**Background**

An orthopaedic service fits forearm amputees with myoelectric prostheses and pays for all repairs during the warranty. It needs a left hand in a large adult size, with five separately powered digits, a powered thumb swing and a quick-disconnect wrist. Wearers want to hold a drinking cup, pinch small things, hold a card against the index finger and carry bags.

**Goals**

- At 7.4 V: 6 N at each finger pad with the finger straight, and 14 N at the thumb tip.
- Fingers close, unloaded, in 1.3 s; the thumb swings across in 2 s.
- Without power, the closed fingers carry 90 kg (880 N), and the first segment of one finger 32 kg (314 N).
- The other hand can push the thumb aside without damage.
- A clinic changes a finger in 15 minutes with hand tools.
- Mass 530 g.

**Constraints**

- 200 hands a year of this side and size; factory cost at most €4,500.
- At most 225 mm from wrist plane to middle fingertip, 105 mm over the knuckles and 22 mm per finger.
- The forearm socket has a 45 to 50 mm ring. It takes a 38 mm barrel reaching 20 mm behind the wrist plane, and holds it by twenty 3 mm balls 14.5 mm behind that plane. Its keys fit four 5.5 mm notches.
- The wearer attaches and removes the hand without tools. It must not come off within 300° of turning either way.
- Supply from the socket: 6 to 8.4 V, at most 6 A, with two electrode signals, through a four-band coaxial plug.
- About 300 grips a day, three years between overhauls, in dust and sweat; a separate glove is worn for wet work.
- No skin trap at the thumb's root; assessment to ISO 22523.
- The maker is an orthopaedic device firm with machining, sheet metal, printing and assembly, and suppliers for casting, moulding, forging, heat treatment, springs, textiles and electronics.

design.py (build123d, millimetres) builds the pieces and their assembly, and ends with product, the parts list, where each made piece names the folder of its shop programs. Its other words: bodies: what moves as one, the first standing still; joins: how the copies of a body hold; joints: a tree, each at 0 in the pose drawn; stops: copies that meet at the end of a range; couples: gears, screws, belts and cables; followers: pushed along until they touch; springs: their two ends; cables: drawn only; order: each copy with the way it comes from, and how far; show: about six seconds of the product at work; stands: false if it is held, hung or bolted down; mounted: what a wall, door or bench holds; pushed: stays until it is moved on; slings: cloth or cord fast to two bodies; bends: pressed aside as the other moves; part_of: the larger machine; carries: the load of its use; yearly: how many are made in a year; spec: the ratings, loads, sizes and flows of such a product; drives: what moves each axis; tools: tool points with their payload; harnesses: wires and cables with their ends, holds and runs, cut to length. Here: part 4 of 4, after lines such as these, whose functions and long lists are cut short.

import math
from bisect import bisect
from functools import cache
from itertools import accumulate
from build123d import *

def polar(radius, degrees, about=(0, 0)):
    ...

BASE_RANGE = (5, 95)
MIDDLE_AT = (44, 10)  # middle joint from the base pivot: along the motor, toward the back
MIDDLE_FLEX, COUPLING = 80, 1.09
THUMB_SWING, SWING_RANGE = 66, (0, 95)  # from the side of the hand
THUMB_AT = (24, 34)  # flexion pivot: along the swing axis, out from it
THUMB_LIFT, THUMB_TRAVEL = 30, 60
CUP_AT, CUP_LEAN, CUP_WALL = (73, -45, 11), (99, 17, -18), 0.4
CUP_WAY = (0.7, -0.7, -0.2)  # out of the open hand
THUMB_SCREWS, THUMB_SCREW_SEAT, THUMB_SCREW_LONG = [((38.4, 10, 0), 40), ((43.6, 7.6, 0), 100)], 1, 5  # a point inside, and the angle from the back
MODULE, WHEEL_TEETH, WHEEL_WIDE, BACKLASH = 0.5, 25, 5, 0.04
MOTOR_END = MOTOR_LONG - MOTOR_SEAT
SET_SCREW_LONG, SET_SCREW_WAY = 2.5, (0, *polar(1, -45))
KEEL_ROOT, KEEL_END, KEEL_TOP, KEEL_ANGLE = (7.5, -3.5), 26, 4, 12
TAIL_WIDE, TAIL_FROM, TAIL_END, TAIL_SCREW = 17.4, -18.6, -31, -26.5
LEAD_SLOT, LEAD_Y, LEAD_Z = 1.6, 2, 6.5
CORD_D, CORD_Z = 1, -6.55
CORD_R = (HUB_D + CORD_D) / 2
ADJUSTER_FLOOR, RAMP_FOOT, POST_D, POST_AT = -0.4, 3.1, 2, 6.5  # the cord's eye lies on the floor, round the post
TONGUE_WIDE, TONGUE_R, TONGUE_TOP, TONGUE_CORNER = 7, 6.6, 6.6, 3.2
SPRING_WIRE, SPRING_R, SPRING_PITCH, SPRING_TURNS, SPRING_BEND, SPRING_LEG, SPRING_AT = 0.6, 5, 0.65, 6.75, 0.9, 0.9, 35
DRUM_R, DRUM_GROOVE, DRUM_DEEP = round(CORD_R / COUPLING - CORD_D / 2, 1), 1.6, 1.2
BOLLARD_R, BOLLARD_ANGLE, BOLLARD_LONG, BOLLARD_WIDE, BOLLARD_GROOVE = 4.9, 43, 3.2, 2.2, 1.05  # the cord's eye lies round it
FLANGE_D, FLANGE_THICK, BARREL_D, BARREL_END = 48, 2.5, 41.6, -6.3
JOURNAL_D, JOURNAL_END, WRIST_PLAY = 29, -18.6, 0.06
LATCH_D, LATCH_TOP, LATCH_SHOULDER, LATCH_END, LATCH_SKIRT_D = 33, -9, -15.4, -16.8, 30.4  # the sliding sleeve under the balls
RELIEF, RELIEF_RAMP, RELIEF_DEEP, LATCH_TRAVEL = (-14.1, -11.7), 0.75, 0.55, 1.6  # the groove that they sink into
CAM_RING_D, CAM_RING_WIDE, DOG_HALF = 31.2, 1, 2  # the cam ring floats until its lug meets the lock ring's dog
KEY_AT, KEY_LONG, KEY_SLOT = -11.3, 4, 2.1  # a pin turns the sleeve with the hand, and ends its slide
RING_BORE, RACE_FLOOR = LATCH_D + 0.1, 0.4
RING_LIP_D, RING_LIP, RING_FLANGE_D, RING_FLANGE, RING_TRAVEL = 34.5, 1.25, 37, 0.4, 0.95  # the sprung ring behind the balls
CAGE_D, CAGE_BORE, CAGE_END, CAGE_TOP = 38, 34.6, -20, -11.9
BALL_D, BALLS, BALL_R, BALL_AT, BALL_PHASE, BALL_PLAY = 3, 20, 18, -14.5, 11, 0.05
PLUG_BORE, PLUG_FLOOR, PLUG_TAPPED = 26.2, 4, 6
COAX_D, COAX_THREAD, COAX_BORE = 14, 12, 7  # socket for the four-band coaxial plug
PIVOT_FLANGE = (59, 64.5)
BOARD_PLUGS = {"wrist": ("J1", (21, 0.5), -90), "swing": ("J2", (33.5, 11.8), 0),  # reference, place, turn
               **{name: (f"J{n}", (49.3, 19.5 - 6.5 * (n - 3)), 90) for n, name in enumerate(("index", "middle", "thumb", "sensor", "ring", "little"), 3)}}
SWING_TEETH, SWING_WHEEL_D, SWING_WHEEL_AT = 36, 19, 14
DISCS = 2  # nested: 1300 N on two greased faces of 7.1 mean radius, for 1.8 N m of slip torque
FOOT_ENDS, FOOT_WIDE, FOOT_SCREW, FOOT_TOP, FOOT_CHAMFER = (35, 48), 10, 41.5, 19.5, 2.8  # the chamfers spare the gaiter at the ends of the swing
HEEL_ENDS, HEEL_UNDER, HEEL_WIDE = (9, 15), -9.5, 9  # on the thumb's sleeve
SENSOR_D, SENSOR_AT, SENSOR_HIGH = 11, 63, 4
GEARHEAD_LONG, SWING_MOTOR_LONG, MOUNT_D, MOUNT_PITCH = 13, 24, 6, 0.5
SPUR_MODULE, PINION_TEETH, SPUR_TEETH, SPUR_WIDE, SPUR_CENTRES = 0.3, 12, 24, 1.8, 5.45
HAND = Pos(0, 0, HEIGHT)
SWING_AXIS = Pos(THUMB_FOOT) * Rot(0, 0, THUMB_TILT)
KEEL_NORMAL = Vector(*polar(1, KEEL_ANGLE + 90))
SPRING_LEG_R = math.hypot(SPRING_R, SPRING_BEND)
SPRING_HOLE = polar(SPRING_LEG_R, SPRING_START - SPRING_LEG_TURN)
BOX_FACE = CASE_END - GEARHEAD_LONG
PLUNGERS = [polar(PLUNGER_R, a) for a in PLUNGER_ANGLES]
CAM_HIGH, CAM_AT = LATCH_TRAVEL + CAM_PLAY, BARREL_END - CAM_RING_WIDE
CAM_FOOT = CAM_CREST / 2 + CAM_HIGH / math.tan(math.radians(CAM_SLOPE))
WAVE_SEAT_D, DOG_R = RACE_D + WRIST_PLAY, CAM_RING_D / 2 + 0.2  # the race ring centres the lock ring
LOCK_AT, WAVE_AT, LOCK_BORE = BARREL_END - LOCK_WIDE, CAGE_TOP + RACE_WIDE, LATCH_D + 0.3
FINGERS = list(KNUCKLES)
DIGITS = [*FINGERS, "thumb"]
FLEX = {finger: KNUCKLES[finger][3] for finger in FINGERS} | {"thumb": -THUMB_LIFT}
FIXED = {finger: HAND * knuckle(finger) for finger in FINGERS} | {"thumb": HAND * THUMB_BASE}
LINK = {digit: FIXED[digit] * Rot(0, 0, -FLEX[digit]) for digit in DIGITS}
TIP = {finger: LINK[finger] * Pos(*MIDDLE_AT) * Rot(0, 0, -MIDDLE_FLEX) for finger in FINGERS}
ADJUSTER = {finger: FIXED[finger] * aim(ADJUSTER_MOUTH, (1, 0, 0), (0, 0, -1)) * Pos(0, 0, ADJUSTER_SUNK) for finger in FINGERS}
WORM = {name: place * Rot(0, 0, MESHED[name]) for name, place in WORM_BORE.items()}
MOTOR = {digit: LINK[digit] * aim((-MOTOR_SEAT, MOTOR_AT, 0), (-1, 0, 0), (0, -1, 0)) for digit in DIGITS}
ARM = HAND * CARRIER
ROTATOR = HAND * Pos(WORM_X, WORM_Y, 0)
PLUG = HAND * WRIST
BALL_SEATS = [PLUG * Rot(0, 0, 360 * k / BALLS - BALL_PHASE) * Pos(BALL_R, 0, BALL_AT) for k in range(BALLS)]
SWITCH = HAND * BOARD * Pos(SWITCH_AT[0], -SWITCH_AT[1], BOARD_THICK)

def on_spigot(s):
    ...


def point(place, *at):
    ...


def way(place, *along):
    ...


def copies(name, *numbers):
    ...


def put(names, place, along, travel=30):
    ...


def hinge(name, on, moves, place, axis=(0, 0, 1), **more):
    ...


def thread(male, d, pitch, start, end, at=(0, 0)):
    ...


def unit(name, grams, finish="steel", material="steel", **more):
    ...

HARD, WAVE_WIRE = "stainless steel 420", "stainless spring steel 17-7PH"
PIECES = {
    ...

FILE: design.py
    "Cross pin": unit("hardened dowel pin ISO 8734 1.5 x 8", 0.11, material=HARD),
    "Shim": unit("shim ring 4 x 8 x 0.3, steel, DIN 988", 0.09),
    # 13 N and 650 MPa in the latch spring at the end of its travel, 24 N and 960 MPa in the ball spring
    "Latch spring": unit("crest-to-crest wave spring 33.4 x 30.6 x 0.3, 3 turns of 3.5 waves, 5.6 high when free, 8 N as fitted", 1, material=WAVE_WIRE, flexible=True),
    "Ball spring": unit("crest-to-crest wave spring 36.4 x 33.2 x 0.25, 2 turns of 4.5 waves, 3.4 high when free, 15 N as fitted", 0.7, material=WAVE_WIRE, flexible=True),
    "Wave washer": unit("wave washer 39.1 x 33.1 x 0.55, 4 waves, 2.1 high when free, 200 N as fitted", 1.5, material="spring steel", flexible=True),
    "Paper cup": unit("paper cup, 0.4 l, crushed", 7, "#0a6fd0 paint", "card", prop=True, flexible=True),
    "Coaxial socket": unit("coaxial socket for prosthetic wrists, 4 poles, 8.4 V 6 A", 4, "black plastic", "acetal (POM)", threads=[thread(True, COAX_THREAD, 1, -PLUG_FLOOR, -1)]),
    "Circlip": unit("bore circlip DIN 472 8 x 0.8, groove 8.4 x 0.9", 0.14, "blackened spring steel", "spring steel", flexible=True),
    "Disc spring": unit("disc spring DIN 2093 A, 12.5 x 6.2 x 0.7, 660 N", 0.5, "phosphated, dark grey", "spring steel 51CrV4", flexible=True),
    "Sintered bush": unit("sintered bronze bush 4 x 8 x 4, outside r7", 1, "bronze", "sintered bronze SINT-A50, oil-soaked"),
    **{name: {"bought": size} for name, size in {
        "Wrist ball": "BALL 3", "Wrist screw": "ISO4762 M3x8", "Frame screw": "ISO10642 M3x10", "Digit screw": "ISO10642 M3x12",
        "Shell screw": "ISO10642 M2x8", "Tip screw": "ISO10642 M2x8", "Fairing screw": "TAPPING 2.2x9.5",
        "Lid screw": "ISO4762 M1.6x5", "Rotator screw": "ISO4762 M2x5", "Board screw": "ISO4762 M2x5",
        "Motor screw": "ISO4026 M2x2.5", "Thrust washer": "NYLON M4", "Clutch nut": "ISO4035 M6x0.75"}.items()},
}

BALL_COPIES = copies("Wrist ball", *range(1, BALLS + 1))
DISC_COPIES, DETENT_NUMBERS = copies("Disc spring", *range(1, DISCS + 1)), range(1, len(PLUNGERS) + 1)
BODIES = {
    "wrist": ["Lock ring-1", "Wave washer-1", "Race ring-1", "Ball spring-1", "Ball cage-1"],
    "palm": ["Wrist plug-1", "Wrist cap-1", "Coaxial socket-1", "Platform-1", "Palm frame-1", "Swing sensor-1", "Worm housing-1", "Gearhead-1", "Transfer box-1",
             "Transfer lid-1", "Swing motor-1", "Control board-1", "Switch-1", "Palm cover-1", "Back cover-1", "Gaiter-1", "Latch pin-1", "Latch spring-1", *copies("Plunger", *DETENT_NUMBERS),
             *copies("Wrist screw", 1, 2, 3, 4), *copies("Frame screw", 1, 2, 3), *copies("Sintered bush", 1, 2), *copies("Housing dowel", 1, 2), *copies("Lid screw", 1, 2),
             *copies("Layshaft bush", 1, 2), *copies("Rotator screw", 1, 2, 3, 4), *copies("Board screw", 1, 2, 3), *copies("Cover screw", 1, 2, 3, 4, 5)],
    "carrier": ["Carrier-1", "Thumb fairing-1", "Fairing screw-1", "Cross pin-1", "Spigot-1", "Upper pivot-1", "Thrust washer-1", "Swing worm wheel-1",
                "Clutch plate-1", *DISC_COPIES, "Clutch nut-1", "Sensor rotor-1"],
    "gearhead input": ["Gearhead input-1", "Transfer gear-2"],
    "layshaft": ["Layshaft-1", "Transfer gear-1", "Transfer pinion-2"],
    "swing rotor": ["Swing motor shaft-1", "Transfer pinion-1"],
    "switch lever": ["Switch lever-1", "Switch slider-1"], "cup": ["Paper cup-1"], "latch": ["Latch sleeve-1"], "cam ring": ["Cam ring-1"], "ball ring": ["Ball ring-1"],
    **{f"detent {n}": [f"Plunger ball-{n}"] for n in DETENT_NUMBERS}, **{f"ball {n}": [copy] for n, copy in enumerate(BALL_COPIES, 1)},
}
OPEN = dict.fromkeys(FINGERS, -70)  # the fingers make way for the thumb
RELEASE_AT = round(360 - math.degrees(math.asin(CAM_FOOT / DOG_R) + math.asin(DOG_HALF / DOG_R)), 1)
JOINTS = [
    # Greased, the wrist holds 1.1 N m: 0.75 by the wave washer's friction, 0.35 by the detents. Flange and balls share the tilting moment.
    # It latches when pushed home, and stays locked to 330 degrees either way. To take it off, it is pulled while it is twisted through 342,
    # between two detents; not pulled, the lobes snap past each other and it is locked for another turn.
    hinge("wrist", "wrist", "palm", PLUG, range=[-360, 360], holds_by=["Plunger ball-1", "Lock ring-1"]),
    hinge("cam ring", "palm", "cam ring", PLUG * Pos(0, 0, CAM_AT)),
    hinge("latch", "palm", "latch", PLUG * Pos(0, 0, KEY_AT), (0, 0, -1), type="slide", range=[0, LATCH_TRAVEL]),
    hinge("ball ring", "wrist", "ball ring", PLUG * Pos(0, 0, CAGE_TOP), type="slide", range=[0, RING_TRAVEL]),
    *[hinge(f"ball {n}", "wrist", f"ball {n}", seat, (-1, 0, 0), type="slide", range=[0, RELIEF_DEEP], after={"wrist": RELEASE_AT}, holds_by="load")
      for n, seat in enumerate(BALL_SEATS, 1)],
    *[hinge(f"detent {n}", "palm", f"detent {n}", PLUG * Pos(*at, BARREL_END), type="slide", range=[0, 0.33]) for n, at in enumerate(PLUNGERS, 1)],
    hinge("switch", "palm", "switch lever", SWITCH, (1, 0, 0), type="slide", range=[0, 2]),
    hinge("cup", "wrist", "cup", HAND * Pos(CUP_AT), CUP_WAY, type="slide", range=[0, 150], loose=True, after={**OPEN, "thumb": -28}),
    hinge("swing", "palm", "carrier", on_spigot(SWING_WHEEL_AT), range=[end - THUMB_SWING for end in SWING_RANGE], after=OPEN),
    *[hinge(name, "palm", name, ROTATOR * Pos(k * SPUR_CENTRES, 0, BOX_FACE)) for k, name in enumerate(("gearhead input", "layshaft", "swing rotor"))],
]
JOINS = [
    ["Sintered bush-1", "Platform-1", "press"], ["Sintered bush-2", "Palm frame-1", "press"], ["Upper pivot-1", "Carrier-1", "press"], ["Cross pin-1", "Carrier-1", "press"],
    ["Swing sensor-1", "Palm frame-1", "glue"], ["Coupling-1", "Swing worm-1", "glue"], ["Switch-1", "Control board-1", "solder"],
    ["Transfer gear-2", "Gearhead input-1", "glue"], ["Transfer gear-1", "Layshaft-1", "glue"], ["Transfer pinion-2", "Layshaft-1", "glue"],
    ["Transfer pinion-1", "Swing motor shaft-1", "glue"], ["Thumb pad-1", "Thumb shell-1", "glue"], *([pin, "Platform-1", "press"] for pin in copies("Housing dowel", 1, 2)),
    ["Layshaft bush-1", "Transfer box-1", "press"], ["Layshaft bush-2", "Transfer lid-1", "press"], ["Thumb shell-1", "Thumb sleeve-1", "glue"], ["Latch pin-1", "Wrist plug-1", "press"],
    ["Gaiter-1", "Palm cover-1", "snap"],  # its bead is bedded in silicone adhesive as it is pressed into the rim, and so is its cuff
]
SPRINGS = [{"copy": "Latch spring-1", "from": ["palm", point(PLUG, 0, 0, JOURNAL_END)], "to": ["latch", point(PLUG, 0, 0, LATCH_SHOULDER)]},
           {"copy": "Ball spring-1", "from": ["wrist", point(PLUG, 0, 0, WAVE_AT - RACE_FLOOR)], "to": ["ball ring", point(PLUG, 0, 0, CAGE_TOP + RING_FLANGE)]}]
COUPLES, STOPS, DRIVES, CORDS, GROUPS = [], [], [], [], []


def worm_set(n, name, carrier, case, worm, wheel, teeth, driver):
    """A worm with what drives it and its two bushes, which slide in between shoulder and circlip; gives the steps that fit it."""
    bushes = copies("Worm bush", 2 * n - 1, 2 * n)
    BODIES[f"{name} worm"] = [worm, driver]
    BODIES[carrier] += [*bushes, f"Shim-{n}", f"Circlip-{n}"]
    JOINS.append([f"Circlip-{n}", case, "snap"])
    JOINTS.append(hinge(f"{name} worm", carrier, f"{name} worm", WORM[name]))
    COUPLES.append({"follows": f"{name} worm", "drive": name, "ratio": teeth, "between": [worm, wheel]})
    GROUPS.append({"group": f"{name} worm", "steps": [{"put": [worm]}, put(bushes[0], WORM[name], (0, 0, 1), 10),
                                                      put(bushes[1], WORM[name], (0, 0, -1), 10), put(driver, WORM[name], (0, 0, 1), 10)]})
    return [{"put": [case]}, put(f"@{name} worm", WORM[name], (0, 0, -1)), *(put(f"{ring}-{n}", WORM[name], (0, 0, -1), 10) for ring in ("Shim", "Circlip"))]

def add_digit(n, digit):
    """One digit as a module: bodies, joints, gearing and its own order of assembly."""
    link, fixed, thumb = LINK[digit], FIXED[digit], digit == "thumb"
    base, block = ("carrier", "Thumb block-1") if thumb else ("palm", f"Knuckle block-{n}")
    case, wheel, motor, shaft, axle = (f"{name}-{n}" for name in ("Gear housing", "Fixed worm wheel", "Gearmotor", "Gearmotor shaft", "Knuckle shaft"))
    hubs, washers, screws = (copies(name, 2 * n - 1, 2 * n) for name in ("Pivot bush", "End washer", "Shaft screw"))
    shell, bevels = "Thumb sleeve-1" if thumb else f"Proximal shell-{n}", copies("Bevel gear", n, n + 5)
    from_both_sides = lambda pair: [put(name, link, (0, 0, side), 10) for name, side in zip(pair, (-1, 1))]
    BODIES[base] += [block, wheel, axle, *hubs, *washers, *screws, f"Digit screw-{n}"]
    BODIES[digit] = [case, motor, shell, f"Shell screw-{n}", f"Motor screw-{n}"]
    BODIES[f"{digit} motor"] = [shaft, bevels[0]]
    ends = [-THUMB_TRAVEL / 2, THUMB_TRAVEL / 2] if thumb else [end - FLEX[digit] for end in BASE_RANGE]
    JOINTS.extend([hinge(digit, base, digit, fixed, (0, 0, -1), range=ends, after=OPEN if thumb else {}), hinge(f"{digit} motor", digit, f"{digit} motor", MOTOR[digit])])
    JOINS.extend([[bevels[0], shaft, "glue"], [bevels[1], f"Worm-{n}", "glue"]])
    STOPS.extend({"joint": digit, "at": end, "between": [mover, block]} for end, mover in zip(ends, (case, shell)))
    steps = worm_set(n, digit, digit, case, f"Worm-{n}", wheel, WHEEL_TEETH, bevels[1])
    COUPLES.append({"follows": f"{digit} motor", "drive": f"{digit} worm", "ratio": -1, "between": bevels})
    # 3 mN m an ampere through 1600:1 at 20 %: rated at 0.5 A, peak at the bridge's limit, speed at 7.4 V; the worm holds without current
    DRIVES.append({"joint": digit, "by": [motor, shaft], "rated": 0.48, "peak": 1.35 if thumb else 1, "speed": 88})
    GROUPS.append({"group": f"{digit} motor", "steps": [{"put": [motor, shaft]}, put(bevels[0], link, (-1, 0, 0), 10)]})
    steps += [put(f"@{digit} motor", link, (1, 0, 0), 40), put(f"Motor screw-{n}", link, SET_SCREW_WAY, 10), {"put": [wheel], "path": [way(link, 1.8, 0, 0), way(link, 0, -20, 0)]},
              *from_both_sides(hubs), put(block, fixed, (0, -1, 0) if thumb else (-1, 0, 0), 35), put(axle, link, (0, 0, 1)),
              *from_both_sides(washers), *from_both_sides(screws),
              *[put(f"Cord adjuster-{n}", fixed, (-1, 0, 0), 15), put(f"Tension screw-{n}", fixed, (0, 1, 0), 10)] * (not thumb),
              put(shell, link, (1, 0, 0), 45), put(f"Shell screw-{n}", link, -KEEL_NORMAL, 12)]
    if thumb:
        BODIES[digit] += ["Thumb shell-1", "Thumb pad-1", *copies("Thumb screw", 1, 2)]
        steps += [put("Thumb shell-1", link, (1, 0, 0), 20), *(put(f"Thumb screw-{k}", link, (0, *polar(1, angle)), 10) for k, (_, angle) in enumerate(THUMB_SCREWS, 1)),
                  put("Thumb pad-1", link, (0.5, -1, 0), 20)]
    else:
        tip, cap = TIP[digit], "Little fingertip-1" if digit == "little" else f"Fingertip-{n}"
        tongue, liner, pin, spring, pad, screw = (f"{name}-{n}" for name in ("Tongue", "Tongue bush", "Middle pin", "Return spring", "Finger pad", "Tip screw"))
        BODIES[digit] += [pin, f"Pin screw-{n}"]
        BODIES[base] += [f"Cord adjuster-{n}", f"Tension screw-{n}"]
        BODIES[f"{digit} tip"] = [tongue, liner, cap, pad, screw, spring]
        JOINTS.append(hinge(f"{digit} tip", digit, f"{digit} tip", tip, (0, 0, -1), range=[round(COUPLING * end, 2) for end in ends]))
        JOINS.extend([[liner, tongue, "press"], [pad, cap, "glue"]])
        COUPLES.append({"follows": f"{digit} tip", "drive": digit, "ratio": COUPLING, "cable": True})  # the cord only closes; a push on the tip's back slackens it
        r, z = DRUM_R + CORD_D / 2, (DRUM_DEEP - TONGUE_WIDE) / 2
        # The cord is made like a bowstring: an endless HMPE loop of 1.6 kN, wound to length on two pins and served between its eyes, whose strands are 0.7 thick.
        # It runs from the adjuster's post over the fixed drum and under the tongue's to the bollard, where the fork's cheek keeps it. It is threaded as the
        # shell goes on, hooked on before the middle pin goes in, and drawn taut on the hand, with only the back cover off.
        CORDS.append({"d": CORD_D, "finish": "grey cord", "through": [
            ["palm", point(ADJUSTER[digit], 0, ADJUSTER_FLOOR + CORD_D / 2, POST_AT + POST_D / 2), way(fixed, 1, 0, 0)], ["palm", point(fixed, 0, CORD_R, CORD_Z), way(fixed, 1, 0, 0)],
            [digit, point(link, 0, CORD_R, CORD_Z), way(link, 1, 0, 0)], [digit, point(link, MOTOR_END, CORD_R, z), way(link, 1, 0, 0)],
            [digit, point(link, MIDDLE_AT[0], MIDDLE_AT[1] - r, z), way(link, 1, 0, 0)],
            [f"{digit} tip", point(tip * Rot(0, 0, BOLLARD_ANGLE), BOLLARD_R, -BOLLARD_LONG / 2, z), way(tip * Rot(0, 0, BOLLARD_ANGLE), 0, 1, 0)]]})
        SPRINGS.append({"copy": spring, "from": [digit, point(link, *polar(SPRING_LEG_R, SPRING_AT, MIDDLE_AT), 6)], "to": [f"{digit} tip", point(tip, *SPRING_HOLE, -2)]})
        GROUPS.append({"group": f"{digit} tip", "steps": [{"put": [tongue]}, put(liner, tip, (0, 0, 1), 12), put(spring, tip, (0, 0, 1), 12), put(cap, tip, (1, 0, 0)),
                                                          put(screw, tip, (0, -1, 0), 12), put(pad, tip, (0, -1, 0), 15)]})
        steps += [put(f"@{digit} tip", link, (1, 0, 0), 25), put(pin, link, (0, 0, -1)), put(f"Pin screw-{n}", link, (0, 0, 1), 10)]
    GROUPS.append({"group": digit, "steps": steps})


for number, name in enumerate(DIGITS, 1):
    add_digit(number, name)
THUMB_KNUCKLE = ["Thumb block-1", "Fixed worm wheel-5", "Knuckle shaft-5", *BODIES["thumb worm"], *BODIES["thumb motor"],
                 *(copy for name in ("Pivot bush", "End washer", "Shaft screw") for copy in copies(name, 9, 10))]
SWING_STEPS = worm_set(6, "swing", "palm", "Worm housing-1", "Swing worm-1", "Swing worm wheel-1", SWING_TEETH, "Coupling-1")
BODIES["swing worm"].append("Gearhead output-1")
COUPLES += [{"follows": "gearhead input", "drive": "swing worm", "ratio": -16, "between": ["Gearhead input-1", "Gearhead output-1"], "unit": True},
            {"follows": "layshaft", "drive": "gearhead input", "ratio": -SPUR_TEETH / PINION_TEETH, "between": ["Transfer pinion-2", "Transfer gear-2"]},
            {"follows": "swing rotor", "drive": "layshaft", "ratio": -SPUR_TEETH / PINION_TEETH, "between": ["Transfer pinion-1", "Transfer gear-1"]}]
DRIVES.append({"joint": "swing", "by": ["Swing motor-1", "Swing motor shaft-1"], "rated": 0.69, "peak": 1.38, "speed": 60})  # 3 mN m, 2304:1 at 20 %, run at 7.4 V

UP, DOWN, OUT, BACK = (0, 0, 1), (0, 0, -1), (1, 0, 0), (0, 1, 0)
# Mounting threads, clutch nut, plungers, wrist cap, tension screws and all other screws in metal go in with threadlocker; gears, bushes and wrist faces are greased.
ORDER = [
    *GROUPS,
    {"group": "swing gear", "steps": SWING_STEPS},
    {"group": "lid", "steps": [{"put": ["Transfer lid-1"]}, put("Layshaft bush-2", HAND, UP, 10)]},
    {"group": "transfer", "steps": [
        {"put": ["Transfer box-1"]}, put("Layshaft bush-1", HAND, UP, 10),
        put(["Gearhead-1", "Gearhead input-1", "Gearhead output-1"], HAND, UP), put(["Swing motor-1", "Swing motor shaft-1"], HAND, UP),
        *(put(name, HAND, DOWN, 12) for name in ("Transfer pinion-1", "Layshaft-1", "Transfer gear-1", "Transfer pinion-2", "Transfer gear-2", "@lid")),
        put(copies("Lid screw", 1, 2), HAND, DOWN, 10)]},
    # The upper pivot is pressed into the bare carrier, with an anvil under its lug, so that the force does not pass through the crank.
    {"group": "crank", "steps": [{"put": ["Carrier-1"]}, put("Upper pivot-1", ARM, OUT, 10)]},
    {"group": "frame", "steps": [{"put": ["Palm frame-1"]}, put("Sintered bush-2", ARM, OUT, 35)]},
    {"group": "carrier", "steps": [
        {"put": ["Spigot-1"]}, *(put(name, ARM, OUT) for name in ("Swing worm wheel-1", "Clutch plate-1", *DISC_COPIES, "Clutch nut-1", "@crank")),
        put("Cross pin-1", ARM, UP, 12), put("Thumb fairing-1", ARM, BACK), put("Fairing screw-1", ARM, (0, -1, 0), 15), put("Thrust washer-1", ARM, OUT, 12)]},
    {"group": "cage", "steps": [{"put": ["Ball cage-1"]}, put(BALL_COPIES, PLUG, UP, 10)]},
    {"group": "wrist", "steps": [
        {"put": ["Wrist plug-1"]}, put("Cam ring-1", PLUG, DOWN), put("Latch pin-1", PLUG, BACK, 10),
        *(put(name, PLUG, DOWN) for name in ("Coaxial socket-1", "Lock ring-1", "Latch sleeve-1", "Wave washer-1", "Race ring-1", "Ball spring-1", "Ball ring-1",
                                             "@cage", "Latch spring-1")),
        *(put([f"Plunger-{n}", f"Plunger ball-{n}"], PLUG, UP, 12) for n in DETENT_NUMBERS)]},
    {"put": ["Platform-1"]}, put("Sintered bush-1", ARM, OUT, 10), put("@carrier", ARM, OUT, 15), put("@swing gear", HAND, BACK), put("@transfer", HAND, DOWN, 45),
    put(copies("Housing dowel", 1, 2), PLUG, DOWN, 10), put(copies("Rotator screw", 1, 2, 3, 4), HAND, OUT, 10),
    {"put": ["@frame"], "path": [way(ARM, 8, 0, 0), way(HAND, 3, -0.7, 0), way(HAND, 60, 0, 0)]},  # over the rotator, then along the pivot
    put(copies("Frame screw", 1, 2, 3), PLUG, DOWN, 15), put(["Swing sensor-1", "Sensor rotor-1"], ARM, OUT),
    put("@wrist", PLUG, DOWN, 10), put(copies("Wrist screw", 1, 2, 3, 4), PLUG, DOWN), put("Wrist cap-1", PLUG, DOWN, 10),
    put("Palm cover-1", HAND, (0, -1, 0.12), 45), put(copies("Cover screw", 1, 2), HAND, (0, -1, 0), 20),
    *(step for n, finger in enumerate(FINGERS, 1) for step in (put(f"@{finger}", FIXED[finger], OUT, 80), put(f"Digit screw-{n}", FIXED[finger], BACK, 15))),
    put("@thumb", ARM, BACK, 40), put("Digit screw-5", ARM, (0, -1, 0), 35),
    put("Control board-1", HAND, BACK), put("Switch-1", HAND, BACK, 10) | {"put": ["Switch-1", "Switch lever-1"]}, put(copies("Board screw", 1, 2, 3), HAND, BACK, 10),
    put("Switch slider-1", HAND, BACK, 10), put("Back cover-1", HAND, BACK, 40), put(copies("Cover screw", 3, 4, 5), HAND, BACK, 15), put("Gaiter-1", ARM, (0.6, 0.8, 0), 100),
    put("Paper cup-1", HAND, CUP_WAY, 100),
]

# Electrics. Rails: VBAT, 6 to 8.4 V, 3 A running and 5.9 A as five digits stall, from the pack in the forearm through the coaxial socket to J1; VM, the same behind
# a 5 A fuse and the transistor that the on/off switch works, so the switch cuts all drives; +3V3, 60 mA, from the board's regulator.
# Motors: index J3 and middle J4 on U2, thumb J5 and swing J2 on U3, ring J7 and little J8 on U4. If its watchdog resets the controller, the bridges go to sleep.
# Inputs: six shunts, the swing sensor on J6, two electrodes on J1. The worms hold the grip, so there are no brakes.
CURRENT_LIMITS = {**dict.fromkeys(FINGERS, 1.1), "thumb": 1.4, "swing": 0.9}  # A, at which the bridges chop; the controller never runs thumb and swing together
# The controller reads each shunt, and stops a digit that draws over 0.7 A (the swing 0.55 A) for 0.3 s, whether or not the bridge chops, and any motor that runs
# one way for 3 s. It stays off until it is sent the other way. At 6 V and 100 K warm, a stalled digit still draws 0.96 A and the swing 0.65 A.


def lead(on, place, at, out, row, pitch=0.9, by="lead"):
    return {"on": on, "by": by, "at": point(place, *at), "out": way(place, *out), "row": way(place, *row), "pitch": pitch}


def dab(on, place, at, along, after=None):
    return {"by": "glue", "on": on, "at": point(place, *at), "along": way(place, *along), "after": after or on}


def tie(on, place, at, along, after=None):
    return {"tie": on, "at": point(place, *at), "along": way(place, *along), "after": after or on}


def via(place, *points):
    return [point(place, *at) for at in points]


def harness(name, after, start, holds, run, wires=None):
    wires = wires or [[f"{name.upper()}_{pole}", f"unit.{n}", f"board.{n}", f"AWG32 flex {colour}", 0.5] for n, pole, colour in ((1, "A", "red"), (2, "B", "black"))]
    plug = {"board": "Control board-1", "ref": BOARD_PLUGS[name][0], "after": "Board screw-1", "keyed": "a numbered sleeve on each lead"}
    stations = ["unit", *run, "board"]
    held = [k for k, station in enumerate(stations) if isinstance(station, str)]
    runs = [stations[a:b + 1] for a, b in zip(held, held[1:])]
    runs = [{"via": run, "cover": "sleeve"} if name not in FINGERS and run[-1] in ("foot", "board") else run for run in runs]  # where they lie on metal edges
    return {"name": name.title(), "after": after, "ends": {"unit": start, "board": plug}, "holds": holds, "runs": runs, "wires": wires}


def digit_harness(n, digit, side, loop, holds, run):
    """The leads pass over a pivot bush's drum: in a finger on the side away from the cord."""
    link, after = LINK[digit], f"Pivot bush-{2 * n}"
    return harness(digit, after, lead(f"Gearmotor-{n}", link, (MOTOR_END - 1.5, 6, 2), (-1, 0, 0), UP),
                   {"keel": dab(f"Gear housing-{n}", link, (18, KEEL_TOP + 0.75, 4.4 * side), (-1, 0, 0.12 * side), after), **holds}, [18, "keel", loop, point(link, 5, 5.4, 6.6 * side), *run])


TO_BOARD = {"index": [55, (67, 3, 33), (68.5, 9, 23), (65, 16.5, 19.5)], "middle": [40, (72, 6, 16), (68, 12, 14.5), (63, 17, 13)],
            "ring": [40, (70, 6.5, -4.5), (62, 16, -6.5)], "little": [45, (69, 5, -21), (63, 14, -14.5)]}  # free length, and the way through the frame's windows
HARNESSES = [
    *[digit_harness(n, finger, 1, 54, {"tail": dab(f"Knuckle block-{n}", FIXED[finger], (-22, LEAD_Y, LEAD_Z), (-1, 0, 0))},
                    [point(FIXED[finger], -4, 5.4, 6.6), "tail", TO_BOARD[finger][0], point(FIXED[finger], TAIL_END, LEAD_Y, LEAD_Z), *via(HAND, *TO_BOARD[finger][1:])])
      for n, finger in enumerate(FINGERS, 1)],
    digit_harness(5, "thumb", -1, 46, {"bridge": dab("Thumb block-1", ARM, (29.7, THUMB_AT[1] + HEEL_UNDER + 0.8, -6.2), (1, 0, 0)),
                                       "foot": tie("Thumb block-1", ARM, (FOOT_ENDS[0] - 0.75, 11, 2.5), (0, -1, 0)),
                                       "frame": tie("Palm frame-1", HAND, (PIVOT_FLANGE[0] - 0.75, 10.5, 7), UP, "Digit screw-5")},
                  [*via(ARM, (19, 36.5, -6.6), (21, 28.5, -6.5)), "bridge", 20, *via(ARM, (33, 22, -4.5), (33.5, 17, 0)), "foot", 55, *via(ARM, (33, 3, 6), (36, -4, 11)), *via(HAND, (46, 1, 4.5), (55, 6, 3)), "frame", 22, point(HAND, 60, 16, 11)]),
    harness("swing", "Frame screw-1", lead("Swing motor-1", ROTATOR, (2 * SPUR_CENTRES + 1, 2, BOX_FACE + SWING_MOTOR_LONG), UP, OUT), {},
            [24, *via(HAND, (24.5, 7.5, 18), (26.5, 13, 19), (30.5, 16.5, 22))]),
    harness("sensor", "Swing sensor-1", lead("Swing sensor-1", HAND * SWING_AXIS, (SENSOR_AT + SENSOR_HIGH, 0, -4.2), OUT, BACK), {},
            [35, *via(HAND, (69.5, 4, 9), (67.5, 12, 5), (62, 17, 1))],
            [[net, f"unit.{n}", f"board.{n}", f"AWG32 flex {colour}", 0.001] for n, (net, colour) in enumerate((("+3V3", "red"), ("SWING_ANGLE", "white"), ("GND", "black")), 1)]),
    harness("wrist", "Coaxial socket-1", lead("Coaxial socket-1", HAND, (-3.5, 0, 0), OUT, UP, 1.2, "solder"), {}, [32, *via(HAND, (3, 6, 2.5), (3.5, 14, 3.5), (8, 17.5, 1.5))],
            [[net, f"unit.{n}", f"board.{n}", f"AWG26 PTFE {colour}", amps] for n, (net, colour, amps) in enumerate(
                (("EMG_OPEN", "white", 0.001), ("EMG_CLOSE", "yellow", 0.001), *[("GND", "black", 1.5)] * 2, *[("VBAT", "red", 1.5)] * 2), 1)]),
]


def grip(fingers, thumb, swing, seconds, **more):
    return {"move": {**dict.fromkeys(FINGERS, fingers), "thumb": thumb, "swing": swing, **more}, "seconds": seconds}


product = {
    "name": "Myoelectric prosthetic hand, left",
    "yearly": 200,  # of this side and size
    "pieces": PIECES, "bodies": BODIES, "joins": JOINS, "joints": JOINTS, "stops": STOPS, "couples": COUPLES, "drives": DRIVES, "springs": SPRINGS,
    "followers": [{"joint": "cam ring", "between": ["Cam ring-1", "Lock ring-1"], "pushed": True},
                  {"joint": "latch", "between": ["Latch sleeve-1", "Cam ring-1"], "toward": -1},
                  *({"joint": f"detent {n}", "between": [f"Plunger ball-{n}", "Lock ring-1"], "toward": -1} for n in DETENT_NUMBERS)],
    "slings": [["Gaiter-1", "palm", "thumb"]],
    "bends": [["Gaiter-1", name] for name in THUMB_KNUCKLE],  # the knuckle takes the gaiter along as it swings
    "cables": CORDS, "harnesses": HARNESSES,
    "order": ORDER,
    "tools": [{"on": "Finger pad-1", "at": point(TIP["index"], 44, -9, 0), "payload_kg": 0.6}, {"on": "Thumb pad-1", "at": point(LINK["thumb"], 70, -5, 2), "payload_kg": 0.6}],
    "show": [grip(-70, -28, 0, 0.9), {"move": {"cup": 130}, "seconds": 0.5},
             grip(8, -28, -25, 0.9), grip(8, 24.6, -25, 0.6),  # key grip, on the side of the index
             grip(-10, -28, -25, 0.6), grip(-60, -28, 17, 0.8, wrist=45), grip(-21.8, -7, 17, 0.5),  # pinch, rubber on rubber
             grip(-70, -28, 17, 0.6), grip(-70, -28, 0, 0.7, wrist=0), {"move": {"cup": 0}, "seconds": 0.5}, grip(0, 0, 0, 0.9)],  # power grip
    "carries": [{"on": copies("Proximal shell", 1, 2, 3, 4), "newtons": 880, "way": OUT}],  # a bag hung in the closed fingers, on the worms
    "stands": False, "mounted": ["Ball cage-1", "Lock ring-1"], "part_of": "forearm prosthesis",  # the socket's ring holds the balls and keys the lock ring
    "spec": {"grams": 530, "volts": 7.4,
             "loads": [{"on": f"Proximal shell-{n}", "newtons": 314, "way": OUT, "at": point(LINK[FINGERS[n - 1]], 20, -4, 0)} for n in (1, 4)]},  # 32 kg on one finger
}
